Small packing rooms fill ready-made bags by hand with sweets, dried food or small parts. One person has to pick up a flat bag, rub it open, hold it and fill it, so only one hand is free for the goods. They need a benchtop bag feeding and opening machine. It takes one bag from a stack, opens it and holds it while the operator fills it with both hands. It guides the goods into the mouth. It neither weighs nor seals.

The machine shares a bench with a scale and a sealer. It is wiped down daily. Two people carry it between benches. Operators change the bag size several times a day and load bags without help from a fitter. The next bag is called without using the hands. Jams happen, so the operator must be able to stop the machine, free the bag by hand and restart without surprise.

| Item | Target or limit |
|---|---|
| Volume | 60 a year, built to order |
| Flat bags | 140 to 180 mm wide, 140 to 250 mm long |
| Stack loaded at once | at least 15 mm thick |
| Goods | single pieces up to 30 mm |
| Filled bag | 1 kg, held without other support |
| Call to open bag | 8 s at most |
| Space, moving parts included, cords and hand-free control aside | 650 wide, 500 deep, 550 mm high |
| Mass | 32 kg at most |
| Supplies on site | earthed 100 V socket, 50 W at most; air at 0.5 MPa by 8 mm tube |
| Hand leaning on the filling mouth | 100 N downward |
| Sideways knock on the part that opens the bag | 100 N |
| Hand adjustment forced against its stop | 3 N m |
| Bag size change | no tools |
| Stop | every motion can be pushed by hand; reset alone moves nothing |
| Build cost | 6,000 US dollars at most |

The designer's answer:

**1. What the bag asks for**

A 1 kg bag weighs 10 N and hangs from its film, so it must be gripped on both walls near the mouth. I use 20 mm bellows cups. At 85 kPa of vacuum one cup pulls 314 mm² × 0.085 = 27 N. With a friction of 0.5 it carries 13 N, so even the wall with a single cup could hold the whole bag. Two cups, 30 mm apart, take one wall and one cup takes the other.

An air jet would open the bag with fewer parts, but it holds no weight and lets the mouth close.

The cups sit 277 mm above the bench and the mouth 25 mm higher. The mouth is then about 287 mm above the base plate, and a 250 mm bag hangs 37 mm clear. I set the magazine for bags 120 to 200 wide and 120 to 280 long, to leave room beyond the required range.

**2. Air, because every axis has two positions**

Four motions are needed: carry, swing, open and dip. None has to stop midway. Motors would add four drives and their homing for positions that never change. Air is already on site, so cylinders with end switches serve the cost aim.

- **Carry, 300 mm.** This puts the funnel's rim nearly 200 mm from the magazine's hood, and the opener finds room in between. A rod cylinder would measure about 60 + 300 + 300 + 38 = 698 mm when out, more than the bench allows. A rodless cylinder is 450 long and guides the head itself. Bore 20 gives 157 N.
- **Open, 75 mm.** The cup lets go above 27 N, and bore 12 pulls 42 N. A larger bore would only pinch harder: the crank stops 5 mm from the funnel's bridge. The opener runs on a 15 mm ball rail, and a floating joint keeps the cylinder from fighting it.
- **Dip, 75 mm.** A bore 12 slide table lifts 42 N against about 5 N of funnel.

**3. Getting the opener out of the bag's way**

The opener's cup stands in the path of the arriving bag. Sliding it rearward past a 180 mm bag needs 90 + 10 = 100 mm and a second rail. I swing it up instead. A 25 mm stroke on a 45 mm crank turns the arm by 32 degrees and lifts the cup about 112 mm. A bore 16 cylinder gives 86 N × 43 mm = 3.7 N m on the lifting stroke. The arm needs about 2 N × 0.2 m = 0.4 N m.

The arm comes out through a window in the cabinet's roof. Its heel is an arc about the pivot and stays 2.5 mm from the window's rear edge at every angle, so no gap closes on a finger there. Two 4 mm dowels through the opener block locate both cheeks. In each cheek one dowel has a round hole and the other a slot, so an error of up to 0.3 mm in their spacing doesn't matter.

**4. A funnel that enters the mouth**

The opened walls stand 63 mm apart between the free cup lips, plus 7 mm that each cup draws back: 77 mm. A 120 mm bag then clears a circle of about 59 mm. The spout is 41 mm outside at its outlet, with a 39 mm bore, and enters the mouth by about 37 mm.

A hand pressing 100 N on the front rim acts 136 mm from the holder's upright leg. The leg is 26 × 5, so bending is 13,600 / (26 × 25 / 6) = 126 MPa. The sideways offset adds about 9. Stainless 304 yields at about 205. The base reaches 275 mm forward of the cabinet, and its front feet stand ahead of this load, so the machine doesn't tip.

**5. A magazine set by two knobs**

The stack leans back by 10 degrees, so it stays put during loading. The hood's lip and the side fingers hold back all but the bag that the cups pull. A sprung pusher with 25 mm of travel keeps the front bag at the lip. An 18 mm stack still leaves it 3 mm short of its hold-back magnet when the cups press in by 5.

One spindle with right-hand and left-hand threads moves both side guides, so every bag stays centred on the cups. A second spindle lifts the shelf. Both are M10 × 1.5, whose lead angle of about 3 degrees holds its setting without a lock. The price is slow adjustment: the shelf's full 160 mm takes 107 turns.

If the transfer cylinder stalls against the hood, 157 N acts 285 mm above the magazine's sole. That puts about 730 N into the most loaded M4 sole screw; even in soft A2-50 stainless it yields only at 210 MPa × 8.8 mm² = 1,850 N.

**6. A stop that leaves no cylinder under pressure**

Closed-centre valves would trap air, and an axis would jump when a jam is freed. I use exhaust-centre valves and a dump valve. A stop cuts all eleven coils and vents both sides of each cylinder. Reset only refills the manifold; the pedal starts motion. For this the controller reads the safety relay's signal contact: a stop clears all its outputs, and reset switches on the dump valve's alone until the pedal is pressed. Dual throttles also meter the inflow, so an empty cylinder doesn't lurch.

**7. Keeping wires and tubes apart from motion**

A stepped partition shuts the mains and controls off from the mechanism and from the open roof. Leads pass it through three grommets. Three slotted ducts carry tubes and leads. Inside, only the swing cylinder's lines roll in free loops, and its switch leads are tied at both ends. Outside hang the travelling head's vacuum tube and sensor cable, and the opener's vacuum tube.

**8. Making sixty a year**

No piece justifies a mould or press tool.

- Cabinet, base, magazine walls and guides: laser-cut stainless 304, bent where needed and polished for wiping. The base is 5 mm thick, so it takes M4 threads directly.
- Cheeks, hanger, carriage plate and cylinder bracket: laser-cut 304 too.
- Posts, backing plate, bars, opener block, crank, boom, bridge, pillar and bottom beam: sawn or milled 6061.
- Inner panels and bed: 5052 sheet.
- Pins, stems and spindles: turned 303.
- Nuts, top beam and pusher bushes: acetal, which runs dry on steel.
- Pusher: magnetic stainless 430, so that the magnet holds it.
- Funnel: spun 304. A rolled cone would leave a seam in the goods' path.
- Bought: cylinders, rail, cups, valves, ejectors, regulator, controller, safety relay, 24 V supply, switches, knobs and pedal.

**9. Assembly and service**

1. Fit feet and posts to the base, then the shell with its gauge, reset button and glands.
2. Fit the backing plate with the rail, then the mounting panel, fitted out on the bench.
3. Fit the transfer cylinder, opener carriage, opening cylinder, crank and swing cylinder.
4. Add boom and hanger, travelling head, then bridge, slide and funnel.
5. Fit the side panels, then the magazine, built separately.
6. Connect tubes and cables, test for leaks and earth, then close the rear cover.

The rear cover gives access to valves and controls. The supply comes out on its own plate after two screws. The fuse is reached from outside.

**10. Check against the brief**

| Target | Verdict |
|---|---|
| 60 a year | Met: no piece needs a mould or press tool |
| Bag sizes | Met: 120 to 200 wide, 120 to 280 long |
| Stack | Met: 18 mm |
| Goods | Met: 39 mm bore for 30 mm pieces |
| 1 kg bag | To be tested on real film; 13 N per cup calculated |
| 8 s | To be tested; strokes take 3.75 s at full speed; starting, stopping and vacuum build-up come on top |
| Space | Met without the grips and guards called for below: about 557 × 440 × 468 mm, funnel raised and pusher pressed back; the guards have 60 mm of depth left |
| Mass | To be weighed; 28 to 29 kg expected, half of it base plate and cabinet sheet, which leaves 3 kg for guards, grips and any covers |
| Supplies | Met: 0.9 A × 24 V = 22 W of load on a 50 W supply; 8 mm air inlet |
| 100 N on funnel | To be tested; holder at about 135 MPa, its weld to the funnel and the slide's guide still to be checked |
| 100 N knock | To be tested; the pivot pin reaches about 160 MPa |
| 3 N m on knobs | To be tested at the acetal nuts and their stops, once the threads' thrust on them is worked out |
| No tools | Met: two knobs |
| Carried by two | Open: no handles are drawn, and the base leaves only 10 mm for fingers; grips must be added |
| Daily wiping | Not shown: cabinet and base are polished, but the roof's slot and window let drips onto the mechanism, and the rear vents open onto the electrics; a trial with a wet cloth must settle whether they need covers |
| Stop and reset | To be tested with the controller's program, which at reset switches on the dump valve's output alone; the valve and relay layout allows both |
| Cost | Not costed, nor are the guards and grips; parts and hours must be priced before release; served by air axes, processes without moulds or press tools, and one stem for all cups |

Not fit for use as drawn: the moving axes have no guard, the transfer pushes with 157 N, and the 5 mm gap at the bridge can pinch with up to 56 N. Before release the machine needs guards, settled by a risk assessment, that allow no stroke while a hand can reach in, yet leave the bag held and the funnel free for filling.

Still open: after a stop, arm and funnel sink slowly under their own weight, with about 2 N at the cup and 5 N at the funnel. The risk assessment must clear this for a hand that frees a jam; otherwise both need balance springs.

design.py (build123d, millimetres) builds the pieces and their assembly, and ends with product, the parts list, where each made piece names the folder of its shop programs. Its other words: bodies: what moves as one, the first standing still; joins: how the copies of a body hold; joints: a tree, each at 0 in the pose drawn; after: joints that move first; loops: pins that close a linkage; couples: gears, screws, belts and cables; followers: pushed along until they touch; springs: their two ends; cables: drawn only; order: each copy with the way it comes from, and how far; show: about six seconds of the product at work; beside: lies by the product; bends: pressed aside as the other moves; carries: the load of its use; yearly: how many are made in a year; spec: the ratings, loads, sizes and flows of such a product; drives: what moves each axis; tools: tool points with their payload. Part 1 of 5:

FILE: design.py
"""Benchtop bag feeding and opening machine.

A pair of suction cups draws a bag from the leaning magazine and carries it to the right. The opener swings down,
slides up to the bag, takes its other wall and slides back; then the funnel dips into the mouth.
x runs from the base's left edge, y from the cabinet's face to the rear, z from the bench.
"""
import functools
import math

from build123d import *


UP, DOWN, FRONT, REAR, LEFT, RIGHT = (0, 0, 1), (0, 0, -1), (0, -1, 0), (0, 1, 0), (-1, 0, 0), (1, 0, 0)
ABOVE, BELOW = (Align.CENTER, Align.CENTER, Align.MIN), (Align.CENTER, Align.CENTER, Align.MAX)
STAINLESS, TURNED, MAGNETIC = "stainless steel 304", "stainless steel 303", "stainless steel 430"
BRASS, ACETAL = "brass C360", "acetal (POM)"
ALLOY, SHEET_ALLOY = "aluminium 6061-T6", "aluminium 5052-H32"
PITCH = {2.5: 0.45, 3: 0.5, 4: 0.7, 5: 0.8, 6: 1, 10: 1.5}  # ISO 261 coarse
CLEAR = {3: 3.4, 4: 4.5, 5: 5.5, 6: 6.6}  # ISO 273 medium
CLINCH_HOLE, STANDOFF_D = 5.4, {3: 4.2, 4: 7.1}
LEAD_IN, CENTRE_D, WASHER_T, NUT_T = 0.4, 2.4, 0.5, 3.2
RELIEF, RELIEF_DEEP = 2, 4  # notches where a flange ends
SEAM = 0.5  # room for a panel that stands between two bends: the sides in the shell, the magazine's walls in the hood
DOWEL_D, DOWEL_L, DOWEL_SEAT, DOWEL_SLIP = 3, 10, 6, 3.02  # ISO 2338 m6: tight in one piece, a slip fit in the other
DOWEL_SLACK = 0.6  # in cheeks, hanger and funnel holder the lower dowel lies in a slot, so much longer than wide, that points at the upper one

# Base and cabinet
# The cut edges of plates and sheets that a hand meets are broken 0.3, or tumbled; they are drawn square
WIDTH, APRON, DEPTH, HEIGHT = 500, 275, 125, 360
BASE_T, BASE_R, BENCH_GAP = 5, 3, 10
DECK = BENCH_GAP + BASE_T
TOP = DECK + HEIGHT
FEET_AT = [(x, y) for inset, y in ((18, -262), (60, 30), (60, 105)) for x in (inset, WIDTH - inset)]
SHELL_T, NOSE_R, SHELL_R, SHELL_LIP = 2, 6, 2, 25
SLOT_END, SLOT_Z, SLOT_Y = 42, 363, 13
WINDOW_X, WINDOW_Y, ROOF_SCREW_AT = (210, 386), 64, (314, 101)
SIDE_T, SIDE_FLANGE, SIDE_PLAIN = 1.5, 22, 22
POST_W, POST_D, POST_H = 28, 16, 350
POST_Y = SHELL_T + POST_D / 2
POST_FOOT_X = (8.5, 22.5)
SHELL_SCREW_X, SHELL_SCREW_Z = 18, (65, 192, 308, 349)
SIDE_SCREW_Z = (98, 300)
FLANGE_HOLE, FLOOR_SCREW_Y = 13, (45, 100)
INNER_Y = DEPTH - SHELL_T
COVER_T, COVER_GAP, COVER_SCREW_Z, LIP_SCREW_Z = 1.2, 0.5, (35, 185, 335), 360
VENT_L, VENT_W, VENT_PITCH, VENT_COUNT, VENTS_AT = 50, 4, 10, 5, [(110, 70), (110, 290), (390, 70), (390, 290)]
GAUGE_AT, GAUGE_D, GAUGE_H, GAUGE_STEM = (153, 262), 40, 16, 12
BUTTON_AT, BUTTON_HOLE, KEY_W, KEY_REACH = (204, 228), 22.3, 3.2, 13
GROMMET_AT = (318, 217)
GLAND_HOLE, CORD_AT, SENSOR_CORD_AT = 12.2, (41, 46), (459, 46)
STOP_AT, REGULATOR_AT, AIR_GROMMET_AT, PEDAL_CORD_AT = (70, 315), (88, 190), (60, 142), (62, 68)  # y and z on the right side
REGULATOR_W, REGULATOR_AXIS, REGULATOR_PORT, REGULATOR_HOLES, REGULATOR_FOOT = 40, 26, 28, (38, 29), 2
INLET_THREAD, INLET_PITCH, INLET_THREAD_L = 9.7, 0.907, 7  # G1/8
MAINS_AT, FUSE_AT = (44, 104), (44, 70)  # x and z at the rear
MAINS_FLANGE, MAINS_WINDOW_X, MAINS_WINDOW_Z, MAINS_LAP = 66, (28, 60), (56, 122), 6
PEDAL_AT, PEDAL_D, PEDAL_H, PEDAL_TURN = (667, -295), 92, 30, 78
PLUG_AT = (190, 150)

# Bags and cups
BAG_W, BAG_W_RANGE, BAG_L, BAG_L_RANGE, BAG_PLAY = 160, (120, 200), 200, (120, 280), 0.5
LEAN = 10  # of the magazine and of all cups
CUP_Y, CUP_SPACING, CUP_OFFSET = -160, 30, 5
CUP_STROKE = 7  # a cup that holds film is sucked shut by so much, and takes the film back with it
CUP_PRESS = 5  # each stroke ends so far past the film, and the bellows give
TRANSFER, OPENING, DIP = 300, 75, 75  # strokes
STEM_L, STEM_D, STEM_END_D, STEM_END_L, STEM_NUT = 58, 10, 8, 4, 5
BAR_W, BAR_H, BAR_HOLE, BAR_SCREWS = 10, 20, 10.2, 11
PICK_BAR_U, PICK_BAR_L, OPENER_BAR_U, OPENER_BAR_L = 62, 140, 54, 104  # U: from the cup's lip
SENSOR_Y, SENSOR_D, SENSOR_NOSE, SENSOR_L, BRANCH_Y = -117, 8, 18, 40, -82
BRANCH_L, BRANCH_PITCH = 26, 11

# Transfer axis
RODLESS_X, RODLESS_Z, RODLESS_L, RODLESS_H, RODLESS_D, RODLESS_CAP = 259, 329, 450, 58, 38, 30
RODLESS_HOLES, RODLESS_SEAT, RODLESS_PORT, RODLESS_PORT_Y = (400, 42), 29, 10, -18
GUIDE_GROOVE_Y, SWITCH_GROOVE_Y, BAND_W = -30, -12, 10
CAP_SCREWS, CAP_SCREW_D = (432, 26), 5.5  # the heads in its end caps
SADDLE_L, SADDLE_H, SADDLE_Y, SADDLE_HOLES = 90, 66, -47, (40, 28)
SADDLE_X = RODLESS_X + TRANSFER / 2
CARRIAGE_T, CARRIAGE_X, CARRIAGE_Z, CARRIAGE_LEG = 5, (381, 497), (307, 360), (426, 459, 272)
BACKING_X, BACKING_Z, BACKING_T = (49, 469), (273, SLOT_Z), 10
BACKING_Y = SHELL_T + BACKING_T
BACKING_STUDS = [(100, 340), (420, 340)]
VACUUM_PORT_X, VACUUM_PORT_Z = 217, 345

# Opener
OPENER_X, RAIL_Z, RAIL_Y = 272, 298, 28
PUSH_BORE, SWING_BORE = 12, 16  # 57 N on the opener's slide, which passes near the operator's hand
CRANK_W, BLOCK_W, BLOCK_D, BLOCK_H, CHEEK_T = 30, 32.2, 16.5, 58, 3
CHEEK_SCREWS, CHEEK_DOWELS = 36, 49
LONG_DOWEL_D, LONG_DOWEL_L, LONG_DOWEL_SLIP = 4, 40, 4.02  # ISO 2338 m6: two go through the block, locate both cheeks and take their shear
FORK_HALF = BLOCK_W / 2 + CHEEK_T
PUSH_Y = RAIL_Y + BLOCK_D / 2
BRACKET_T, BRACKET_FOOT, BRACKET_H, BRACKET_W, BRACKET_SCREWS = 3, 31, 40, 50, (17, 34)
JOINT_L, JOINT_D, JOINT_STUD, JOINT_BALL, JOINT_THREAD, JOINT_GRIP = 26, 14, 11, 10, 10, 8  # floating joint M6
PIVOT_Y, PIVOT_Z, CRANK_ARM, SWING_STROKE = 29, 348, 45, 25
HALF_SWING = math.asin(SWING_STROKE / 2 / CRANK_ARM)
SWING = 2 * math.degrees(HALF_SWING)
TAIL_Y, TAIL_Z = CRANK_ARM * math.cos(HALF_SWING), SWING_STROKE / 2  # from the pivot
BOOM_W, BOOM_H, BOOM_Z, BOOM_Y, RISER, REBATE, BOOM_SCREWS = 28, 30, 378, -66, 24, 3, 14
BOOM_TOP_Y = 21  # its top ends here, and falls away at 45 degrees
BOOM_COUNTERBORE, BOOM_GRIP = 9.5, 8  # for its screws' heads, and the metal under them
GUARD_R, GUARD_DROP, GUARD_Y, GUARD_BLEND = 40.5, 8, 16, 7  # its heel, an arc about the pivot that stays 2.5 from the window's edge
CRANK_OUTLINE = [(-12, 33), (-12, -12), (8, -12), (51, 4), (51, 20), (12, 20), (12, 33)]  # y and z from the pivot
FORK_W, FORK_ROOT = 12.2, 24
CHEEK_OUTLINE = [(-10, 10), (11, 10), (22, -75), (53, -128), (53, -157), (33, -157), (0, -84), (0, -22), (-10, -8)]
EYE_W, EYE_PIN, EYE_L, EYE_THREAD = 12, 22, 28, 10
PIN_D, PIN_PLAY, PIN_HEAD, PIN_HEAD_H, PIN_END, PIN_FLOAT = 6, 0.04, 10, 2, 2.5, 0.4
CLIP_GROOVE, CLIP_T, GROOVE_W = 5, 0.7, 0.75  # DIN 6799
SPACER_D, SPACER_BORE, SPACER_L = 10, 6.2, 10
HANGER_T, HANGER_DOWELS = 5, (6, 11)  # dowels from the middle of the boom's end
HANGER_OUTLINE = [(262, 408), (262, 332), (241, 312), (241, 250), (272, 250), (272, 274), (261, 282), (261, 296), (282, 316), (282, 408)]
HANGER_CLIP_AT, CLIP_REACH, CLIP_TAB, CLIP_AXIS = (262, 319), 10, 2, 5

# Funnel
FUNNEL_X, OUTLET_Z, FUNNEL_T = 348, 265, 1
OUTLET_D, NECK_D, RIM_D, SPOUT_H, FUNNEL_H, NECK_R = 41, 48, 140, 56, 127, 4
BRIDGE_X, BRIDGE_Y, BRIDGE_T, BRIDGE_SCREW_AT = (367, 450), (-62, 64), 10, (438, 35)  # its left edge is set back to stay 5 clear of the opener
BRIDGE_PORTS = [(378, 22), (378, 44)]
SEAT_X, SEAT_SCREW_X = (385, 435), (393, 427)
SLIDE_X, SLIDE_Z, SLIDE_W, SLIDE_D, SLIDE_L, SLIDE_BORE = 399, 319, 30, 22, 95, 12
SLIDE_HOLES, SLIDE_PORT_Z, SLIDE_SEAT = (17, 14), 397, 15
SLIDE_CAP, SLIDE_PISTON, SLIDE_GUIDE = 5, 10, 14
TABLE_W, TABLE_T, TABLE_L, TABLE_END = 22, 7, 148, 6  # 66 of it stay in the guide when it is run out
TABLE_Y = BRIDGE_Y[0] - SLIDE_D - TABLE_T
PILLAR_D, PILLAR_H, PILLAR_SCREW_Y = 32, 24, (-50, -38)
HOLDER_T, HOLDER_Z, HOLDER_W, HOLDER_H, HOLDER_GRIP, HOLDER_SCREW_Z = 5, 310, 26, 42, 50, (331, 343)
PILLAR_DOWELS, HOLDER_DOWELS = [(-10, -44), (10, -35)], [(-7, 333), (7, 347)]  # x from the slide's middle, and y or z

# Magazine: u runs from its back toward the cups, v up along it from the hood's top
MAG_X, MAG_Z, MAG_HALF, WALL_T = 14, 293, 105, 3
HOOD_T, HOOD_U, HOOD_LIP, HOOD_L = 1.5, 66, 11, 272
BED_U, BED_T, BED_V = 40, 3, (-278, -2)
BEAM_U = BED_U - BED_T
WALL_STEP = (-66, -80)
PICK_V, MOUTH_V = -27, -2
TOP_BEAM_H, BOTTOM_BEAM_V = 22, -261
BEAM_V = -HOOD_T - TOP_BEAM_H / 2
WALL_SCREW_U, HOOD_SCREW, HOOD_BACK_V, HOOD_BACK_Y = (12, 29), (20, 84), -266, (-42, -12, 86)
BED_SCREW_Y, BED_SCREW_V = 70, -271
SHOE_T, SHOE_X, SHOE_D, SHOE_Y, SHOE_SCREW_X = 4, (17, 127), 38, (-256, -85), (36, 108)
SHOE_Z = DECK + SHOE_T
SOLE_SCREW_X, SOLE_SCREW_Y = (72, 92), 10
LEG_T, LEG_TOP, LEG_HEEL, LEG_SCREW_U, LEG_SCREW_V = 5, -203, -13, 20, (-222, -267)
THRUST_BORE, THRUST_D, THRUST_T = 8.4, 16, 1.6  # ISO 7089 washers between the spindles' shoulders and the plastic bearings
SPINDLE_D, JOURNAL_D, JOURNAL_PLAY, END_FLOAT, FLAT_DEEP, FLAT_L = 10, 8, 0.05, 0.5, 0.8, 14
LENGTH_U, LENGTH_THREAD, LOWER_JOURNAL, WIDTH_U, WIDTH_V, WIDTH_THREAD, REAR_JOURNAL = 13, 190, 8, 26, -38, 68, 7.5
KNOB_D, KNOB_T, KNOB_HUB, KNOB_H, KNOB_BORE, KNOB_GAP, KNOB_SCREW = 60, 14, 20, 32, 20, 1, 9
ROD_D, ROD_HOLE, ROD_Y, ROD_SEAT = 8, 8.1, 35, 8
CARRIER_U, CARRIER_W, CARRIER_H, TONGUE_W, SHELF_DROP = 3, 90, 24, 24, 24
SLIDE_PLAY, SHEET_PLAY = 0.3, 1
FACE_U = BED_U + SLIDE_PLAY  # where shelf and side guides lie
SHELF_V = MOUTH_V - BAG_L
TRAY_T, TRAY_LIP, TRAY_HALF, TRAY_TAB, TRAY_SCREW_V = 1.5, 14, 104.5, (30, 49), (30, 42)
NUT_U, NUT_L, NUT_H, NUT_SCREW_Y, NUT_SCREW_V = 17, 20, 26, 10, 9
GUIDE_V, FINGER, FINGER_GAPS = (-100, -13), 8, [(-33, -23), (-100, -43)]  # a stack goes in by the lower gap, 65 high at the shortest bag
GUIDE_Y = (BAG_W + BAG_PLAY) / 2
PUSHER_TRAVEL, PUSHER_W, PUSHER_V, PUSHER_PIN_Y, PUSHER_PIN_V = 25, 58, (-41, -4), 17, -15
RAMP_W, RAMP_V, RAMP_DEEP = 9, -45, 27  # the pusher's two legs, bent back by 45 degrees; their ends always lie 2 or more under the bed's face
RAMP_SLOT_V = RAMP_V - RAMP_DEEP - HOOD_LIP  # the legs' slots, long enough to lower the pusher from behind the hood's lip
MAGNET_D, MAGNET_H, MAGNET_GAP, MAGNET_POCKET = 13, 4.5, 0.2, 13.5  # holds the pusher back with about 16 N against the springs' 6
PUSHER_PLAY, PUSHER_FLATS = 0.2, 8
PUSHER_U = BEAM_U + PUSHER_TRAVEL
SPRING_D, SPRING_WIRE, SPRING_COILS, SPRING_FREE, SPRING_POCKET = 10, 0.6, 20, 62, 20
SLEEVE_D, SLEEVE_PRESS, SLEEVE_NOSE, SLEEVE_L = 11, 0.06, 8.4, 35  # the bushes of the pusher's pins
SPRING_L = SPRING_POCKET + PUSHER_TRAVEL

# Mounting panel and what it carries, x and z
PANEL_T, PANEL_Y = 3, 18
PANEL_OUTLINE = [(56, 16), (444, 16), (444, 66), (468, 66), (468, 238), (368, 238), (368, 180), (257, 180), (257, 269), (208, 269), (208, 251), (228, 251), (228, 202),
                 (142, 202), (142, 290), (34, 290), (34, 66), (56, 66)]
PANEL_STANDOFFS = [(218, 260), (247, 229), (223, 189), (298, 113), (298, 93), (298, 52), (244, 56), (244, 26), (110, 110), (100, 230), (428, 228)]
PSU_AT, STRIP_AT = (98, 132), (109, 50)
SUPPLY_PLATE, SUPPLY_PLATE_HOLES, HEAD_ROOM = (106, 90), 93, 9
EARTH_AT, BOND_AT, SHELL_EARTH_AT, COVER_EARTH_AT = (70, 32), (170, 52), (60, 360), (215, 70)
BASE_EARTH_AT, SIDE_EARTH_AT = (462, 60), (32, 110)  # x and y on the base, y and z on the right side
DIN_AT, DIN_L, DIN_W, DIN_H, DIN_T, DIN_SCREWS = (210, 105), 116, 35, 7.5, 1, 94  # EN 60715 top-hat rail
PLC_X, PLC_SIZE, RELAY_X, RELAY_SIZE = 199, (86, 90, 75), 256, (22.5, 90, 85)
BOARD_AT, BOARD_SIZE, BOARD_HOLES, BOARD_T, BOARD_LIFT = (87, 227), (100, 76), (92, 68), 1.6, 12
INPUTS = ["head left", "head right", "opener back", "opener forward", "funnel up", "funnel down", "arm up", "arm down", "opener vacuum", "head vacuum", "bag", "pedal"]
SOCKETS = {name: (-32.5 + 13 * (k % 6), 30 - 10 * (k // 6)) for k, name in enumerate(INPUTS)}  # on the board
SOCKETS.update({"controller": (-10, 5), "valves": (-20, -28), "relay": (10, -28), "supply": (28, -28)})
MANIFOLD_AT, MANIFOLD_SIZE, MANIFOLD_HOLES, VALVE_PITCH, PORT_Y = (360, 75), (110, 76, 26), (100, 40), 11, (7, 19)
VALVES = ["open", "swing", "transfer", "dip", "opener vacuum", "head vacuum", "dump"]
AXES = VALVES[:4]  # each has an exhaust-centre valve with two coils
COILS = 2 * len(AXES) + len(VALVES[4:])
EJECTORS_AT, EJECTOR_SIZE, EJECTOR_HOLES = [(380, 185), (398, 185)], (15, 60, 45), 72
ANCHOR_AT = (306, 175)  # where the swing switches' leads are tied to the panel
LEAD_D, SWITCH_TURNS, SWITCH_L, SWITCH_LEAD_R = 2.6, (90, 125), 18, 11.4  # the swing switches stand apart, so the upper one's lead passes the lower one
LOOP_X, LOOP_Y, LOOP_Z = 220, 49, 201  # where their loop leaves its upper run; its radius is 18

# Partition between the electrics and the mechanism, and the wiring ducts
PARTITION_T, PARTITION_Y, PARTITION_TAB, PARTITION_SCREW = 1.5, (22, 121), (24, 18), 11
PARTITION_STEPS = [(3, 272), (141.5, 272), (141.5, 170), (272, 170), (272, 16)]  # x and z
PARTITION_TABS_AT = (62, 182, 66)  # along the upper step, the lower step and the wall
PASS_Z, PASS_HOLE, PASS_BORE, PASS_OD = (245, 149, 34), 25, 19, 30  # its three grommets
DUCT_L, DUCT_W, DUCT_T, DUCT_MOUTH, DUCT_SLOTS, DUCT_LANE = 165, 25, 1.5, 18, 11, 4.5
DUCT_Y, RISER_Z, FLOOR_DUCT_X = ROOF_SCREW_AT[1], 247.5, 365.5

# Air fittings on M5 ports, for 4 mm tube
TUBE, PORT, PORT_L, PORT_THREAD, PASSAGE, FITTING_REACH, TUBE_SEAT = 4, 5, 4, 5.5, 3, 18.5, 8
ELBOW_D, ELBOW_H, LONG_ELBOW_H, THROTTLE_H, STRAIGHT_L = 10.5, 12, 30, 10, 16.5

# Round cylinders of 12 and 16 bore, ISO 6432
CYL_WALL, CYL_D, CYL_CAP, CYL_NOSE, CYL_NOSE_L = 0.65, 20, 12, 16, 17
CYL_ROD, CYL_SHOULDER, CYL_THREAD_L, CYL_DEAD, CYL_EYE_W, CYL_EYE_R = 6, 22, 16, 60, 12, 8
EYE_SEAT = CYL_SHOULDER + CYL_THREAD_L - EYE_THREAD + SWING_STROKE  # from the swing cylinder's shoulder to the rod eye
HEEL_Z = TAIL_Z - EYE_PIN - EYE_SEAT - CYL_DEAD - SWING_STROKE  # its rear pin, from the pivot
PUSH_X = OPENER_X - FORK_HALF - JOINT_L + JOINT_GRIP - CYL_THREAD_L - CYL_SHOULDER  # the opening cylinder's shoulder

# Flanged plastic bushes: bore, outside, length, flange
PIVOT_BUSH, SPINDLE_BUSH, BUSH_T = (6, 8, 8, 12), (8, 10, 4, 15), 1

# Miniature ball rail 15 with a long carriage
RAIL_L = 150  # rail length; cut to order
RAIL_WR = 15  # rail width
RAIL_HR = 10  # rail height
RAIL_WAIST = 12.6  # rail width between the ball tracks
RAIL_PITCH = 40  # rail holes' pitch
RAIL_END = 6  # least distance from a rail hole to the rail's end
RAIL_HOLE = 3.5  # rail's screw hole
RAIL_HEAD = 6  # counterbore diameter
RAIL_SINK = 4.5  # counterbore depth
RAIL_H = 16  # height from the rail's underside to the carriage's top
RAIL_GAP = 4  # carriage's height above the rail's underside
RAIL_W = 32  # carriage width
RAIL_BODY = 32  # carriage width below the flange; W where it has none
RAIL_FLANGE = 5  # flange thickness
RAIL_LC = 58.8  # carriage length over its end caps
RAIL_LB = 43.4  # length of its steel block
RAIL_BX = 25  # carriage holes' pitch along the rail
RAIL_BY = 25  # carriage holes' pitch across
RAIL_TH = 3  # carriage holes' thread
RAIL_DEEP = 4  # carriage holes' thread depth

# Cable tie round the swing cylinder's barrel
BARREL_TIE = (2.5, 1, 5, 4.7, 3.6)  # strap's width and thickness, head's length, width and height

# Cable tie with a screw eye
ANCHOR_BUNDLE = 2 * LEAD_D  # diameter of the bundle that it is drawn round
ANCHOR_W = 3.6  # strap width
ANCHOR_T = 1.2  # strap thickness
ANCHOR_HEAD_L = 6.4  # head length, along the strap
ANCHOR_HEAD_W = 8.8  # width over all, across the head or its screw eye
ANCHOR_HEAD_H = 4.6  # head height, outward from the bundle
ANCHOR_HOLE = 4.4  # screw hole in the eye, 0 without one
ANCHOR_EYE_T = 1.8  # thickness of the eye, 0 without one
TIE_AXIS, TIE_REACH = (ANCHOR_BUNDLE + ANCHOR_T + ANCHOR_HEAD_L) / 2, ANCHOR_BUNDLE / 2 + ANCHOR_HEAD_H + ANCHOR_HOLE  # its bundle, from the panel and from the screw

# Bellows cup
CUP_D = 20  # lip diameter, free
CUP_H = 18  # height of the rubber
CUP_NECK = 4.5  # height of the neck
CUP_WALL = 1.5  # wall thickness at the neck
CUP_POST = 4.5  # diameter of the spigot that holds the cup
CUP_FOLDS = 1  # full folds above the lip: 1 is sold as 1.5 folds, 2 as 2.5
CUP_FOLD = 18.4  # diameter of the folds
CUP_DT = 5  # thread diameter, major
CUP_PITCH = 0.8  # thread pitch
CUP_LT = 4.5  # thread length
CUP_HEX = 8  # width across flats
CUP_HEX_H = 3  # height of the hexagon
CUP_BORE = 2.2  # suction bore

# Rubber foot
FOOT_D = 20  # diameter at the product
FOOT_D2 = 17  # diameter at the floor
FOOT_H = 10  # height
FOOT_HOLE = 4.3  # hole for the screw
FOOT_SINK = 9  # recess for the screw's head
FOOT_SEAT = 4  # from the product to the face under the screw's head
FOOT_WASHER = 10.6  # washer's outside diameter

# Grommet
GROMMET_HOLE = 16  # hole in the panel
GROMMET_BORE = 8  # bore, for the cable
GROMMET_OD = 20  # flange diameter
GROMMET_F = 2  # flange thickness, each side

# Cable gland
GLAND_D = 12  # entry thread, major diameter
GLAND_TL = 8  # length of the entry thread, from the hexagon
GLAND_RING = 1  # sealing ring under the hexagon, squeezed
GLAND_S = 15  # spanner size of body and dome nut
GLAND_H = 21  # height above the panel, tightened
GLAND_HEX = 5.0  # top of the body's hexagon above the panel
GLAND_NECK = 12.4  # neck inside the dome nut
GLAND_SEAL = 9.8  # outside of the seal
GLAND_CMAX = 7  # thickest cable
GLAND_NS = 18  # spanner size of the locknut
GLAND_NT = 5  # thickness of the locknut
GLAND_PANEL = 2  # panel between sealing ring and locknut, as drawn

# Lit reset button
START_BEZEL = 29.5  # bezel diameter
START_BEZEL_H = 11  # bezel height
START_THREAD = 22  # barrel thread, major diameter
START_BUTTON = 22.5  # button diameter
START_RAISE = 0  # button's top above the bezel
START_TRAVEL = 4  # button travel
START_PANEL = 2  # panel thickness for which the nut is drawn
START_BLOCKS = [-10, 0]  # x of each contact block's middle
START_BLOCK_L = 40  # contact block length, along y
START_DEPTH = 52  # depth behind the panel's front

# Stop button
STOP_D = 22  # threaded body in the hole
STOP_COLLAR = 29.5  # collar diameter
STOP_COLLAR_H = 11  # collar height
STOP_HEAD = 30  # mushroom head diameter
STOP_HEAD_H = 19  # head height
STOP_RISE = 39  # head's top above the panel, without a key
STOP_TRAVEL = 5  # travel to the latch
STOP_KEY_D = 0  # lock barrel in the head, 0 for twist release
STOP_PANEL = 2  # panel thickness that it is drawn for
STOP_MAX_PANEL = 5  # thickest panel
STOP_NUT = 29  # fixing ring diameter
STOP_NUT_H = 6  # fixing ring height
STOP_DEEP = 47  # depth behind the panel's front, without solder tabs
STOP_BLOCK_W = 10  # width of one contact block
STOP_BLOCK_L = 38  # length of the contact blocks
STOP_BLOCKS = 2  # contact blocks side by side
STOP_SCREW = 5.5  # head of a terminal screw, turned from behind (0: solder tabs)
STOP_TERM_W = 0  # solder tab's width (0: screw terminals)
STOP_TERM_T = 0  # solder tab's thickness
STOP_TERM_L = 0  # solder tab's length

# Mains switch
MAINS_L = 21  # rim length, in front of the panel
MAINS_W = 24  # rim width
MAINS_RIM = 2  # rim thickness
MAINS_CUT_L = 19.2  # cut-out length
MAINS_CUT_W = 22  # cut-out width
MAINS_PANEL_MIN = 0.8  # thinnest panel
MAINS_PANEL_MAX = 2.5  # thickest panel
MAINS_DEPTH = 12.5  # body depth behind the panel's front, without the tabs
MAINS_TILT = 10  # tilt of the rocker to either side
MAINS_TAB_W = 4.8  # width of the push-on tabs
MAINS_TAB_L = 7.5  # length of the tabs
MAINS_TABS = [[0, -5.5], [0, 5.5], [7, -5.5], [7, 5.5]]  # tabs' places, x and y

# Fuse holder for 5 x 20, and the insulated receptacles on all mains tabs
FUSE_D, FUSE_L, FUSE_THREAD, FUSE_CAP, FUSE_RIM, FUSE_DEPTH, FUSE_TABS = 5, 20, 12, 9, 3, 22, [[-3, 0], [3, 0]]
BOOT_SIZE = (4, 7, 18)

# Power supply
PSU_L = 99  # length
PSU_W = 82  # width
PSU_H = 30  # height
PSU_HOLES = [[-37.0, -31.0], [-37.0, 31.0], [37.0, -31.0], [37.0, 31.0]]  # threaded holes in the base, x and y
PSU_THREAD = 3  # their thread
PSU_SCREW_IN = 2  # how deep a screw may enter the base
PSU_ENDS = 5  # screw terminals
PSU_PITCH = 9.5  # terminals, centre to centre
PSU_STEP = 17  # length of the terminals' end
PSU_VENTS = [8, 8]  # ventilation holes along and across
PSU_VENT_X = -8.5  # middle of the ventilation holes
PSU_FAN = []  # fan diameter; none if it cools by itself

# Terminal strip
STRIP_POLES = 3  # poles
STRIP_PITCH = 8  # pitch
STRIP_L = 23  # length
STRIP_W = 16.5  # width, along the wires
STRIP_H = 13  # height
STRIP_HOLE = 2.7  # fixing hole between poles
STRIP_TUBE = 4.4  # brass tube diameter
STRIP_BORE = 2.8  # wire hole
STRIP_SCREW = 2.5  # clamp screw thread
STRIP_HEAD = 4.0  # clamp screw's head, slotted, held in its shaft
STRIP_SY = 4.2  # screws from the middle, along the wires

# Earth tag
TAG_HOLE = 4.3  # hole in the ring
TAG_B = 8  # ring's outer diameter
TAG_T = 0.75  # ring thickness
TAG_F = 7  # from the stud's axis to the sleeve
TAG_H = 10  # sleeve length
TAG_BARREL = 3.3  # barrel's outer diameter; its bore is BARREL - 2 T
TAG_BARRELL = 4.8  # barrel length
TAG_SLEEVE = 4.3  # sleeve diameter before crimping

# NEMA 5-15 plug
PLUG_PITCH = 12.7  # from blade to blade
PLUG_BLADE = 6.35  # width of the live blade
PLUG_NEUTRAL = 6.35  # width of the neutral blade
PLUG_THICK = 1.52  # blade thickness
PLUG_LONG = 17.5  # length of the blades
PLUG_PIN = 4.75  # earth pin's diameter (0 = no earth)
PLUG_PIN_Y = 11.89  # earth pin below the blades
PLUG_PIN_LONG = 20.6  # length of the earth pin
PLUG_W = 26  # body's width
PLUG_D = 27  # body's depth
PLUG_OFF = 5.2  # body's middle below the blades
PLUG_BODY = 26  # length of the body
PLUG_RELIEF = 20  # length of the ribbed bend relief
PLUG_CW = 6.2  # cord's width
PLUG_CD = 6.2  # cord's thickness


# ---------------------------------------------------------------- places

def spot(point, way=UP, aim=None):
    """A place whose z points along way and whose x points along aim."""
    return Plane(point, x_dir=aim or (REAR if abs(way[0]) > 0.5 else RIGHT), z_dir=way).location


def spots(way, points, frame=Location()):
    return [frame * spot(p, way) for p in points]


def xyz(place, x=0, y=0, z=0):
    """A point of a place, in the machine's frame."""
    return [round(c, 4) for c in (place * Pos(x, y, z)).position]


def way_of(place, sign=1):
    return tuple(round(sign * c, 6) + 0 for c in place.z_axis.direction)


def both(x):
    """A distance from the left edge, and the same from the right."""
    return x, WIDTH - x


def pair(middle, pitch):
    return middle - pitch / 2, middle + pitch / 2


def grid(middle, pitches):
    return [(a, b) for a in pair(middle[0], pitches[0]) for b in pair(middle[1], pitches[1])]


def on_face(at, y=0):
    return spot((at[0], y, at[1]), FRONT)


def on_side(at, x=WIDTH):
    return spot((x, *at), RIGHT)


def on_panel(at, y=PANEL_Y):
    """Seen from the rear: z stands off the panel, y points up."""
    return spot((at[0], y, at[1]), REAR, LEFT)


def sole(u):
    """v of the magazine's level underside."""
    return (SHOE_Z - MAG_Z - u * math.sin(math.radians(LEAN))) / math.cos(math.radians(LEAN))


MAG = Location((MAG_X, CUP_Y, MAG_Z), (0, -LEAN, 0))
U, BACK, V, LOW = [way_of(MAG * spot((0, 0, 0), way)) for way in (RIGHT, LEFT, UP, DOWN)]
HEAD = Pos(TRANSFER, 0, 0) * MAG * Pos(HOOD_U - CUP_PRESS, 0, PICK_V)  # midway between the lips of the travelling cups
OPENER = Pos(-OPENING, 0, 0) * HEAD * Pos(CUP_STROKE + CUP_PRESS, 0, -CUP_OFFSET)  # the lip of the opener's cup
CARRIAGE_Y, HANGER_Y = SADDLE_Y - CARRIAGE_T, BOOM_Y - HANGER_T
CUP_L = CUP_HEX_H + CUP_H

AT_DECK = Pos(0, 0, DECK)
AT_RIGHT_SIDE = Pos(WIDTH, 0, DECK)
AT_POSTS = [Pos(SIDE_T, POST_Y, DECK), Location((WIDTH - SIDE_T, POST_Y, DECK), (0, 0, 180))]
AT_COVER = Pos(0, INNER_Y, DECK)
AT_PANEL = Pos(0, PANEL_Y, 0)
AT_BACKING = Pos(BACKING_X[0], SHELL_T, BACKING_Z[0])
AT_RODLESS, AT_SADDLE = Pos(RODLESS_X, 0, RODLESS_Z), Pos(SADDLE_X, 0, RODLESS_Z)
AT_CARRIAGE = Pos(SADDLE_X, SADDLE_Y, RODLESS_Z)
AT_PICK_BAR = HEAD * Pos(PICK_BAR_U, CARRIAGE_Y - CUP_Y, 0)
AT_OPENER_BAR = OPENER * Pos(-OPENER_BAR_U, HANGER_Y - CUP_Y, 0)
AT_RAIL = spot((OPENER_X + OPENING / 2, BACKING_Y, RAIL_Z), REAR)
AT_RUNNER = spot((OPENER_X, BACKING_Y, RAIL_Z), REAR)
AT_BLOCK = Pos(OPENER_X, RAIL_Y, RAIL_Z)
AT_PIVOT = Pos(OPENER_X, PIVOT_Y, PIVOT_Z)
AT_TAIL, AT_HEEL = AT_PIVOT * Pos(0, TAIL_Y, TAIL_Z), AT_PIVOT * Pos(0, TAIL_Y, HEEL_Z)
AT_CHEEKS = [AT_PIVOT * Pos(x, 0, 0) for x in (-FORK_HALF, BLOCK_W / 2)]
AT_BOOM, AT_HANGER = Pos(OPENER_X, PIVOT_Y, BOOM_Z), Pos(OPENER_X, BOOM_Y, BOOM_Z)
AT_BRACKET = Pos(PUSH_X + BRACKET_T, BACKING_Y, RAIL_Z)
AT_PUSH = spot((PUSH_X, PUSH_Y, RAIL_Z), RIGHT, DOWN)
AT_JOINT = spot((OPENER_X - FORK_HALF, PUSH_Y, RAIL_Z), LEFT, UP)
AT_SWING = AT_HEEL * Pos(0, 0, CYL_DEAD + SWING_STROKE)
AT_BRIDGE, AT_SEAT = Pos(BRIDGE_X[0], 0, TOP), Pos(SEAT_X[0], SHELL_T, SLOT_Z)
AT_PILLAR = Pos(SLIDE_X, BRIDGE_Y[0], TOP + BRIDGE_T)
AT_SLIDE = Pos(SLIDE_X, BRIDGE_Y[0], SLIDE_Z)
AT_HOLDER, AT_FUNNEL = Pos(SLIDE_X, TABLE_Y, HOLDER_Z), Pos(FUNNEL_X, CUP_Y, OUTLET_Z)
AT_SHOES = [Pos(SHOE_X[0], y, DECK) for y in SHOE_Y]
AT_WALLS = [MAG * Pos(0, y, 0) for y in (-MAG_HALF, MAG_HALF + WALL_T)]
AT_LEG = MAG * Pos(0, -MAG_HALF - WALL_T, LEG_TOP)
AT_BOTTOM_BEAM = MAG * Pos(0, 0, BOTTOM_BEAM_V)
AT_BED, AT_PUSHER = MAG * Pos(BEAM_U, 0, 0), MAG * Pos(PUSHER_U, 0, 0)
AT_MAGNET = MAG * spot((BEAM_U - MAGNET_GAP, 0, BEAM_V), RIGHT)
AT_SHELF, AT_CARRIER = MAG * Pos(FACE_U, 0, SHELF_V), MAG * Pos(LENGTH_U, 0, SHELF_V + SHELF_DROP)
AT_GUIDES = [MAG * Pos(FACE_U, y, WIDTH_V) for y in (-GUIDE_Y, GUIDE_Y)]
AT_NUTS = [MAG * Location((WIDTH_U, y, WIDTH_V), (turn, 0, 0)) for y, turn in ((-GUIDE_Y, 0), (GUIDE_Y, 180))]
AT_LENGTH = MAG * spot((LENGTH_U, 0, BOTTOM_BEAM_V + BUSH_T), UP, REAR)
AT_WIDTH = MAG * spot((WIDTH_U, 0, WIDTH_V), FRONT, LEFT)
AT_KNOBS = [MAG * spot((LENGTH_U, 0, KNOB_GAP), UP, REAR), MAG * spot((WIDTH_U, -MAG_HALF - WALL_T - KNOB_GAP, WIDTH_V), FRONT, LEFT)]
AT_STEMS = [HEAD * spot((CUP_L, y, 0), RIGHT) for y in pair(0, CUP_SPACING)] + [OPENER * spot((-CUP_L, 0, 0), LEFT)]
AT_SENSOR = HEAD * spot((PICK_BAR_U - SENSOR_NOSE, SENSOR_Y - CUP_Y, 0), RIGHT)
AT_BRANCH = HEAD * spot((PICK_BAR_U + BAR_W / 2, BRANCH_Y - CUP_Y, 0), RIGHT)
AT_GAUGE, AT_BUTTON, AT_GROMMET = on_face(GAUGE_AT), on_face(BUTTON_AT), on_face(GROMMET_AT)
AT_STOP, AT_REGULATOR, AT_AIR_GROMMET = on_side(STOP_AT), on_side(REGULATOR_AT), on_side(AIR_GROMMET_AT)
AT_INLET = AT_REGULATOR * spot((REGULATOR_W / 2, 0, REGULATOR_AXIS), RIGHT)
AT_MAINS, AT_FUSE = on_panel(MAINS_AT, INNER_Y), on_panel(FUSE_AT, INNER_Y)
AT_PARTITION = Pos(0, PANEL_Y, 0)
AT_PASSES = [spot((PARTITION_STEPS[k][0], DUCT_Y, z), RIGHT) for k, z in zip((1, 3, 3), PASS_Z)]
AT_DUCTS = [spot((*ROOF_SCREW_AT, TOP - SHELL_T), DOWN), spot((WIDTH - SIDE_T, DUCT_Y, RISER_Z), LEFT, UP), spot((FLOOR_DUCT_X, DUCT_Y, DECK))]
AT_GLANDS = [on_face(CORD_AT), on_face(SENSOR_CORD_AT), on_side(PEDAL_CORD_AT)]
AT_SUPPLY_PLATE = on_panel(PSU_AT)
AT_PSU, AT_STRIP, AT_DIN = AT_SUPPLY_PLATE * Location((0, 0, PANEL_T), (0, 0, -90)), on_panel(STRIP_AT), on_panel(DIN_AT)
AT_PLC, AT_RELAY = on_panel((PLC_X, DIN_AT[1])), on_panel((RELAY_X, DIN_AT[1]))
AT_BOARD = on_panel(BOARD_AT, PANEL_Y - PANEL_T + BOARD_LIFT)
AT_MANIFOLD = on_panel(MANIFOLD_AT)
AT_EJECTORS = [on_panel(at) for at in EJECTORS_AT]
VALVE_X = {name: (len(VALVES) // 2 - k) * VALVE_PITCH for k, name in enumerate(VALVES)}
AT_VALVES = {name: AT_MANIFOLD * Pos(x, 0, MANIFOLD_SIZE[2]) for name, x in VALVE_X.items()}
GAUGE_PORT_X, SUPPLY_PORT_X = VALVE_X["open"] + VALVE_PITCH, VALVE_X["dump"] - VALVE_PITCH
AT_ANCHOR = on_panel(ANCHOR_AT) * spot((0, 0, TIE_AXIS), REAR, UP)
AT_BARREL_TIE = AT_HEEL * Location((0, 0, CYL_EYE_R + CYL_CAP + BARREL_TIE[2] / 2), (0, 0, sum(SWITCH_TURNS) / 2))
AT_PEDAL = Location((*PEDAL_AT, 0), (0, 0, PEDAL_TURN))
AT_PLUG = spot((*PLUG_AT, PLUG_D / 2 + PLUG_OFF), LEFT, FRONT)

KIT = {}  # the places of every small piece's copies


class Copies:
    """Copies of one small piece that go in together; z of each place points out of the work."""

    def __init__(self, piece, places):
        known = KIT.setdefault(piece, [])
        self.names = [f"{piece}-{len(known) + k + 1}" for k in range(len(places))]
        self.places = places
        known += places


class Screws(Copies):
    def __init__(self, head, m, length, places):
        super().__init__(f"{head} screw M{m}x{length}", places)
        self.m, self.length = m, length


class Dowels(Copies):
    """Each place lies on the joint's face; the pin stands out along its z."""

    def __init__(self, places):
        super().__init__("Dowel", [p * Pos(0, 0, -DOWEL_SEAT) for p in places])
        self.tight, self.slip = places, [p * Rot(180, 0, 0) for p in places]


class EarthPoint:
    """A stud of its own in a sheet of thickness t: a nut, ring tags fanned out by the turns, a toothed washer and a second nut."""

    def __init__(self, place, t, *turns):
        top = NUT_T + len(turns) * TAG_T
        self.stud = Copies("Stud M4x20", [place * Pos(0, 0, -t)])
        self.tags = Copies("Earth tag", [place * Location((0, 0, NUT_T + k * TAG_T), (0, 0, turn)) for k, turn in enumerate(turns)])
        self.sleeves = Copies("Earth tag sleeve", self.tags.places)
        self.washer = Copies("Toothed washer", [place * Pos(0, 0, top)])
        self.nuts = [Copies("Nut M4", [place * Pos(0, 0, z)]) for z in (0, top + WASHER_T)]
        self.hole = [place]


def under(copies, depth):
    """The same places on the far face of what is so thick."""
    return [p * Pos(0, 0, -depth) * Rot(180, 0, 0) for p in copies.places]


FEET = Copies("Foot", spots(UP, [(x, y, BENCH_GAP) for x, y in FEET_AT]))
FOOT_WASHERS = Copies("Foot washer", FEET.places)
FOOT_SCREWS = Screws("Button", 4, 8, under(FEET, FOOT_SEAT))
POST_SCREWS = Screws("Button", 5, 16, spots(DOWN, [(x, POST_Y, BENCH_GAP) for near in POST_FOOT_X for x in both(near)]))
SHELL_SCREWS = Screws("Button", 5, 12, [on_face((x, z)) for x, count in zip(both(SHELL_SCREW_X), (4, 2)) for z in SHELL_SCREW_Z[:count]])
SIDE_SCREWS = Screws("Button", 4, 8, [spot((x, POST_Y, z), way) for x, way in ((0, LEFT), (WIDTH, RIGHT)) for z in SIDE_SCREW_Z])
FLOOR_SCREWS = Screws("Button", 4, 6, spots(UP, [(x, y, DECK + SIDE_T) for x in both(FLANGE_HOLE) for y in FLOOR_SCREW_Y]))
COVER_SCREWS = Screws("Button", 4, 8, [on_panel((x, z), INNER_Y + COVER_T) for x in both(FLANGE_HOLE) for z in COVER_SCREW_Z])
LIP_SCREWS = Screws("Button", 4, 8, [on_panel((x, LIP_SCREW_Z), DEPTH) for x in both(FLANGE_HOLE)])
SIDE_NUTS = [Copies("Clinch nut M4", [on_face((x, z), INNER_Y - SIDE_T) for z in (*COVER_SCREW_Z, LIP_SCREW_Z)]) for x in both(FLANGE_HOLE)]
ROOF_NUT = Copies("Clinch nut M4", [spot((*BRIDGE_SCREW_AT, TOP - SHELL_T), DOWN)])
DUCT_SCREW = Screws("Button", 4, 8, [spot((*ROOF_SCREW_AT, TOP))])
DUCT_NUT = Copies("Nut M4", under(DUCT_SCREW, SHELL_T + DUCT_T))
STUDS = Copies("Stud M4x20", [on_panel(at, 0) for at in BACKING_STUDS])
STUD_NUTS = Copies("Nut M4", [on_panel(at, BACKING_Y) for at in BACKING_STUDS])

STANDOFFS = Copies("Standoff M4x16", [on_face(at, PANEL_Y) for at in PANEL_STANDOFFS])
PANEL_SCREWS = Screws("Button", 4, 10, [on_face(at) for at in PANEL_STANDOFFS])
BOARD_POSTS = Copies("Standoff M3x12", [on_panel(at, PANEL_Y - PANEL_T) for at in grid(BOARD_AT, BOARD_HOLES)])
BOARD_SCREWS = Screws("Button", 3, 8, spots(UP, [(x, y, BOARD_T) for x, y in grid((0, 0), BOARD_HOLES)], AT_BOARD))
PSU_WASHERS = Copies("Washer M3", spots(DOWN, [(x, y, -PANEL_T) for x, y in PSU_HOLES], AT_PSU))
PSU_SCREWS = Screws("Button", 3, 5, [p * Pos(0, 0, WASHER_T) for p in PSU_WASHERS.places])
STRIP_SCREWS = Screws("Cap", 2.5, 10, spots(UP, [(x, 0, STRIP_TUBE + 2) for x in pair(0, STRIP_PITCH)], AT_STRIP))
MAINS_EARTH, BOND = EarthPoint(on_panel(EARTH_AT), PANEL_T, 180), EarthPoint(on_panel(BOND_AT), PANEL_T, 0, -90, 180)
BASE_EARTH = EarthPoint(Pos(*BASE_EARTH_AT, DECK), BASE_T, 90, -90)
SHELL_EARTH = EarthPoint(on_face(SHELL_EARTH_AT, INNER_Y), SHELL_T, 0)
COVER_EARTH = EarthPoint(on_face(COVER_EARTH_AT, INNER_Y), COVER_T, 180)
SIDE_EARTH = EarthPoint(spot((WIDTH - SIDE_T, *SIDE_EARTH_AT), LEFT, DOWN), SIDE_T, 0)
SUPPLY_PLATE_SCREWS = Screws("Button", 4, 10, spots(UP, [(x, 0, PANEL_T) for x in pair(0, SUPPLY_PLATE_HOLES)], AT_SUPPLY_PLATE))
DIN_RAIL_SCREWS = Screws("Button", 4, 8, spots(UP, [(x, 0, DIN_T) for x in pair(0, DIN_SCREWS)], AT_DIN))
MANIFOLD_SCREWS = Screws("Cap", 4, 35, spots(UP, [(x, y, MANIFOLD_SIZE[2]) for x, y in grid((0, 0), MANIFOLD_HOLES)], AT_MANIFOLD))
EJECTOR_SCREWS = Screws("Button", 3, 8, [at * Pos(0, y, 4) for at in AT_EJECTORS for y in pair(0, EJECTOR_HOLES)])
REGULATOR_STUDS = Copies("Stud M4x20", spots(UP, [(x, REGULATOR_HOLES[1], -SIDE_T) for x in pair(0, REGULATOR_HOLES[0])], AT_REGULATOR))
REGULATOR_NUTS = Copies("Nut M4", [p * Pos(0, 0, SIDE_T + REGULATOR_FOOT) for p in REGULATOR_STUDS.places])
TAB_RISE = PARTITION_SCREW - PARTITION_T
PARTITION_SCREWS = Screws("Button", 3, 5, [on_panel(at, PANEL_Y + PARTITION_T) for at in (
    (PARTITION_TABS_AT[0], PARTITION_STEPS[1][1] + TAB_RISE), (PARTITION_TABS_AT[1], PARTITION_STEPS[3][1] + TAB_RISE), (PARTITION_STEPS[3][0] + TAB_RISE, PARTITION_TABS_AT[2]))])
BOOTS = [Copies("Tab receptacle", [at * Location((x, y, -depth), (180, 0, 0)) for x, y in tabs]) for at, tabs, depth in ((AT_MAINS, MAINS_TABS, MAINS_DEPTH), (AT_FUSE, FUSE_TABS, FUSE_DEPTH))]
ANCHOR_SCREW = Screws("Button", 4, 8, [AT_ANCHOR * spot((ANCHOR_EYE_T - TIE_AXIS, 0, -TIE_REACH), RIGHT)])
PANEL_NUTS = Copies("Clinch nut M4", [on_face((p.position.X, p.position.Z), PANEL_Y - PANEL_T)
                                      for kit in (SUPPLY_PLATE_SCREWS, DIN_RAIL_SCREWS, MANIFOLD_SCREWS, ANCHOR_SCREW) for p in kit.places])

RODLESS_SCREWS = Screws("Cap", 5, 40, [on_face(at, -RODLESS_SEAT) for at in grid((RODLESS_X, RODLESS_Z), RODLESS_HOLES)])
RODLESS_PORTS = [AT_RODLESS * Location((side * (RODLESS_L / 2 - RODLESS_PORT), RODLESS_PORT_Y, RODLESS_H / 2), (0, 0, turn)) for side, turn in ((-1, 0), (1, 180))]
RODLESS_THROTTLES = Copies("Throttle", RODLESS_PORTS)
CARRIAGE_SCREWS = Screws("Button", 5, 12, [on_face(at, CARRIAGE_Y) for at in grid((SADDLE_X, RODLESS_Z), SADDLE_HOLES)])
PICK_BAR_SCREWS = Screws("Sunk", 4, 16, spots(REAR, [(0, CARRIAGE_T, v) for v in pair(0, BAR_SCREWS)], AT_PICK_BAR))
STEM_NUTS = [Copies("Stem nut", [stem * Pos(0, 0, u - CUP_L) * Rot(turn, 0, 0) * Pos(0, 0, BAR_W / 2) for turn in (0, 180)])
             for stem, u in zip(AT_STEMS, (PICK_BAR_U, PICK_BAR_U, OPENER_BAR_U))]
SENSOR_NUTS = Copies("Sensor nut", [AT_SENSOR * Pos(0, 0, SENSOR_NOSE) * Rot(turn, 0, 0) * Pos(0, 0, BAR_W / 2) for turn in (0, 180)])
HEAD_ELBOWS = [stem * Pos(0, 0, STEM_L) * Rot(0, 0, turn) for stem, turn in zip(AT_STEMS, (27, 10))]
OPENER_ELBOW = AT_STEMS[2] * Pos(0, 0, STEM_L) * Rot(0, 0, -5)

FEED_ELBOW = HEAD * spot((PICK_BAR_U - BAR_W / 2, BRANCH_Y - CUP_Y, 0), LEFT, DOWN)
PORT_ELBOW = spot((VACUUM_PORT_X, BACKING_Y, VACUUM_PORT_Z), REAR, LEFT)
WINDOW_ELBOW = Location((VACUUM_PORT_X, SHELL_T + BACKING_T / 2, SLOT_Z), (0, 0, -60))
SLIDE_PORTS = [spot((SLIDE_X + side * SLIDE_W / 2, BRIDGE_Y[0] - SLIDE_D / 2, SLIDE_PORT_Z), (side, 0, 0)) for side in (-1, 1)]
ELBOWS = [OPENER_ELBOW, FEED_ELBOW, PORT_ELBOW, SLIDE_PORTS[1]]

RAIL_SCREWS = Screws("Cap", 3, 12, spots(UP, [((k - 1.5) * RAIL_PITCH, 0, RAIL_HR - RAIL_SINK) for k in range(4)], AT_RAIL))
BLOCK_SCREWS = Screws("Cap", 3, 20, spots(UP, [(x, y, RAIL_H + BLOCK_D) for x, y in grid((0, 0), (RAIL_BX, RAIL_BY))], AT_RUNNER))
CHEEK_SCREW_SET = Screws("Button", 4, 10, [spot((OPENER_X + side * FORK_HALF, PUSH_Y, z), (side, 0, 0)) for side in (-1, 1) for z in pair(RAIL_Z, CHEEK_SCREWS)])
CHEEK_PINS = Copies("Long dowel", spots(RIGHT, [(OPENER_X - LONG_DOWEL_L / 2, PUSH_Y, z) for z in pair(RAIL_Z, CHEEK_DOWELS)]))
CHEEK_SEATS = [p * Pos(0, 0, (LONG_DOWEL_L + BLOCK_W) / 2) for p in CHEEK_PINS.places]  # where they leave the block
BRACKET_SCREW_SET = Screws("Button", 5, 12, [on_panel((PUSH_X - BRACKET_SCREWS[0], z), BACKING_Y + BRACKET_T) for z in pair(RAIL_Z, BRACKET_SCREWS[1])])
PUSH_NUT = Copies("Rod nut", [AT_JOINT * Pos(0, 0, JOINT_L)])
EYE_NUT = Copies("Rod nut", [AT_TAIL * spot((0, 0, -EYE_PIN), DOWN)])
PIVOT_BUSHES = Copies("Pivot bush", [AT_PIVOT * spot((side * CRANK_W / 2, 0, 0), (side, 0, 0)) for side in (-1, 1)])
AT_PINS = [at * spot((half, 0, 0), RIGHT) for at, half in ((AT_PIVOT, FORK_HALF), (AT_HEEL, FORK_HALF), (AT_TAIL, CRANK_W / 2))]
E_CLIPS = [Copies("E-clip", [at * Pos(0, 0, -2 * half - PIN_FLOAT - GROOVE_W)]) for at, half in zip(AT_PINS, (FORK_HALF, FORK_HALF, CRANK_W / 2))]
BOOM_SCREW_SET = Screws("Cap", 5, 20, spots(UP, [(x, 0, REBATE + BOOM_GRIP) for x in pair(0, BOOM_SCREWS)], AT_BOOM))
HANGER_SCREWS = Screws("Button", 5, 16, [on_face((OPENER_X, z), HANGER_Y) for z in pair(BOOM_Z + BOOM_H / 2, BOOM_SCREWS)])
BOOM_PINS = Dowels([on_face((OPENER_X + side * HANGER_DOWELS[0], BOOM_Z + BOOM_H / 2 + side * HANGER_DOWELS[1]), BOOM_Y) for side in (-1, 1)])
OPENER_BAR_SCREWS = Screws("Sunk", 4, 16, spots(REAR, [(0, HANGER_T, v) for v in pair(0, BAR_SCREWS)], AT_OPENER_BAR))
AT_HANGER_CLIP = on_face(HANGER_CLIP_AT, HANGER_Y) * Rot(0, 0, 180)
HANGER_CLIP_SCREW = Screws("Button", 4, 6, [on_face(HANGER_CLIP_AT, HANGER_Y - CLIP_TAB)])


def cylinder_ports(stroke):
    return [Pos(0, CYL_D / 2, z) for z in (-CYL_CAP / 2, CYL_EYE_R - CYL_DEAD - stroke + CYL_CAP / 2)]


PUSH_THROTTLES = Copies("Throttle", [AT_PUSH * p * spot((0, 0, 0), REAR, LEFT) for p in cylinder_ports(OPENING)])
SWING_THROTTLES = Copies("Throttle", [AT_SWING * p * spot((0, 0, 0), REAR, RIGHT) for p in cylinder_ports(SWING_STROKE)])

NOSE_NUT = Copies("Nut M16", [AT_PUSH * Pos(0, 0, BRACKET_T)])
GAUGE_NUT = Copies("Gauge nut", under(Copies("Gauge", [AT_GAUGE]), SHELL_T))
GLAND_NUTS = Copies("Gland locknut", [at * Pos(0, 0, GLAND_PANEL - t) for at, t in zip(AT_GLANDS, (SHELL_T, SHELL_T, SIDE_T))])
EYE_SPACERS = Copies("Eye spacer", [AT_HEEL * spot((side * (CYL_EYE_W / 2 + 0.05), 0, 0), (side, 0, 0)) for side in (-1, 1)])
HEAD_SWITCHES = Copies("Transfer switch", [AT_RODLESS * Pos(x, SWITCH_GROOVE_Y, RODLESS_H / 2 - 2.5) for x in pair(0, TRANSFER)])
SLIDE_SWITCHES = Copies("Funnel switch", [AT_SLIDE * spot((SLIDE_W / 2 - 2, -5, z), RIGHT, UP) for z in (SLIDE_CAP + SLIDE_PISTON / 2, SLIDE_CAP + SLIDE_PISTON / 2 + DIP)])
PUSH_SWITCHES = Copies("Opening switch", [AT_PUSH * Location((0, 0, z), (0, 0, -90)) for z in (-CYL_CAP - OPENING - 18, -CYL_CAP - 18)])
SWING_SWITCHES = Copies("Swing switch", [AT_SWING * Location((0, 0, z), (0, 0, turn)) for z, turn in zip((-CYL_CAP - SWING_STROKE - 14, -CYL_CAP - 14), SWITCH_TURNS)])

SEAT_SCREWS = Screws("Sunk", 5, 35, spots(UP, [(x, SHELL_T + BACKING_T / 2, TOP + BRIDGE_T) for x in SEAT_SCREW_X]))
BRIDGE_SCREW = Screws("Button", 4, 16, [spot((*BRIDGE_SCREW_AT, TOP + BRIDGE_T))])
PILLAR_SCREWS = Screws("Cap", 5, 25, spots(UP, [(SLIDE_X, y, TOP + BRIDGE_T + PILLAR_H - 8) for y in PILLAR_SCREW_Y]))
SLIDE_SCREWS = Screws("Cap", 3, 25, [on_face(at, BRIDGE_Y[0] - SLIDE_SEAT) for at in grid((SLIDE_X, SLIDE_PORT_Z), SLIDE_HOLES)])
HOLDER_SCREWS = Screws("Cap", 4, 10, [on_face((SLIDE_X, z), TABLE_Y - HOLDER_T) for z in HOLDER_SCREW_Z])
BRIDGE_PINS = Dowels(spots(UP, [(SLIDE_X + x, y, TOP + BRIDGE_T) for x, y in PILLAR_DOWELS]))
TABLE_PINS = Dowels([on_face((SLIDE_X + x, z), TABLE_Y) for x, z in HOLDER_DOWELS])
BRIDGE_THROTTLES = Copies("Blue throttle", [Location((*at, TOP + BRIDGE_T), (0, 0, turn)) for at, turn in zip(BRIDGE_PORTS, (-90, -40))])
BRIDGE_FITTINGS = Copies("Straight fitting", under(BRIDGE_THROTTLES, BRIDGE_T))

SHOE_SCREWS = Screws("Button", 4, 8, spots(UP, [(x, y, SHOE_Z) for x in SHOE_SCREW_X for y in SHOE_Y]))
SOLE_SCREWS = Screws("Sunk", 4, 12, spots(DOWN, [(x, y + SOLE_SCREW_Y, DECK) for x in SOLE_SCREW_X for y in SHOE_Y]))
WALL_SCREWS = Screws("Button", 4, 16, [MAG * spot((u, side * (MAG_HALF + WALL_T), BEAM_V), (0, side, 0)) for side in (-1, 1) for u in WALL_SCREW_U])
HEEL_SCREW = Screws("Button", 5, 12, [MAG * spot((LEG_SCREW_U, MAG_HALF + WALL_T, LEG_SCREW_V[1]), REAR)])
LEG_SCREWS = [Screws("Button", 5, 16, [MAG * spot((LEG_SCREW_U, -MAG_HALF - WALL_T - LEG_T, v), FRONT)]) for v in LEG_SCREW_V]
LEG_NUT = Copies("Nut M5", under(LEG_SCREWS[0], LEG_T + WALL_T))
HOOD_SCREWS = Screws("Button", 4, 12, spots(UP, [(HOOD_SCREW[0], y, 0) for y in pair(0, 2 * HOOD_SCREW[1])], MAG))
HOOD_BACK_SCREWS = Screws("Cap", 4, 8, spots(LEFT, [(0, y, HOOD_BACK_V) for y in HOOD_BACK_Y], MAG))
BED_SCREWS = Screws("Sunk", 3, 12, spots(RIGHT, [(BED_U, y, v) for y in pair(0, 2 * BED_SCREW_Y) for v in (BEAM_V, BED_SCREW_V)], MAG))
SHELF_SCREWS = Screws("Button", 3, 10, spots(RIGHT, [(TRAY_T, 0, v) for v in TRAY_SCREW_V], AT_SHELF))
GUIDE_SCREWS = [Screws("Button", 3, 10, spots(RIGHT, [(TRAY_T, side * NUT_SCREW_Y, v) for v in pair(0, 2 * NUT_SCREW_V)], at)) for at, side in zip(AT_GUIDES, (1, -1))]
PUSHER_PINS = Copies("Pusher pin", spots(LEFT, [(0, y, PUSHER_PIN_V) for y in pair(0, 2 * PUSHER_PIN_Y)], MAG))
PUSHER_BUSHES = Copies("Pusher bush", under(PUSHER_PINS, HOOD_T))
SPRINGS = Copies("Pusher spring", under(PUSHER_PINS, BEAM_U - SPRING_POCKET))
PUSHER_SCREWS = Screws("Sunk", 3, 8, under(PUSHER_PINS, PUSHER_U + BED_T))
MAGNET_SCREW = Screws("Sunk", 3, 12, [AT_MAGNET])
GUIDE_RODS = Copies("Guide rod", spots(UP, [(LENGTH_U, y, BOTTOM_BEAM_V - ROD_SEAT) for y in pair(0, 2 * ROD_Y)], MAG))
FOOT_BUSH = Copies("Spindle bush", [MAG * Pos(LENGTH_U, 0, BOTTOM_BEAM_V)])
WALL_BUSHES = [Copies("Spindle bush", [MAG * spot((WIDTH_U, side * MAG_HALF, WIDTH_V), (0, -side, 0))]) for side in (-1, 1)]
LENGTH_WASHERS = [Copies("Thrust washer", [MAG * Pos(LENGTH_U, 0, v)]) for v in (BOTTOM_BEAM_V + BUSH_T, -HOOD_T - TOP_BEAM_H - END_FLOAT - THRUST_T)]
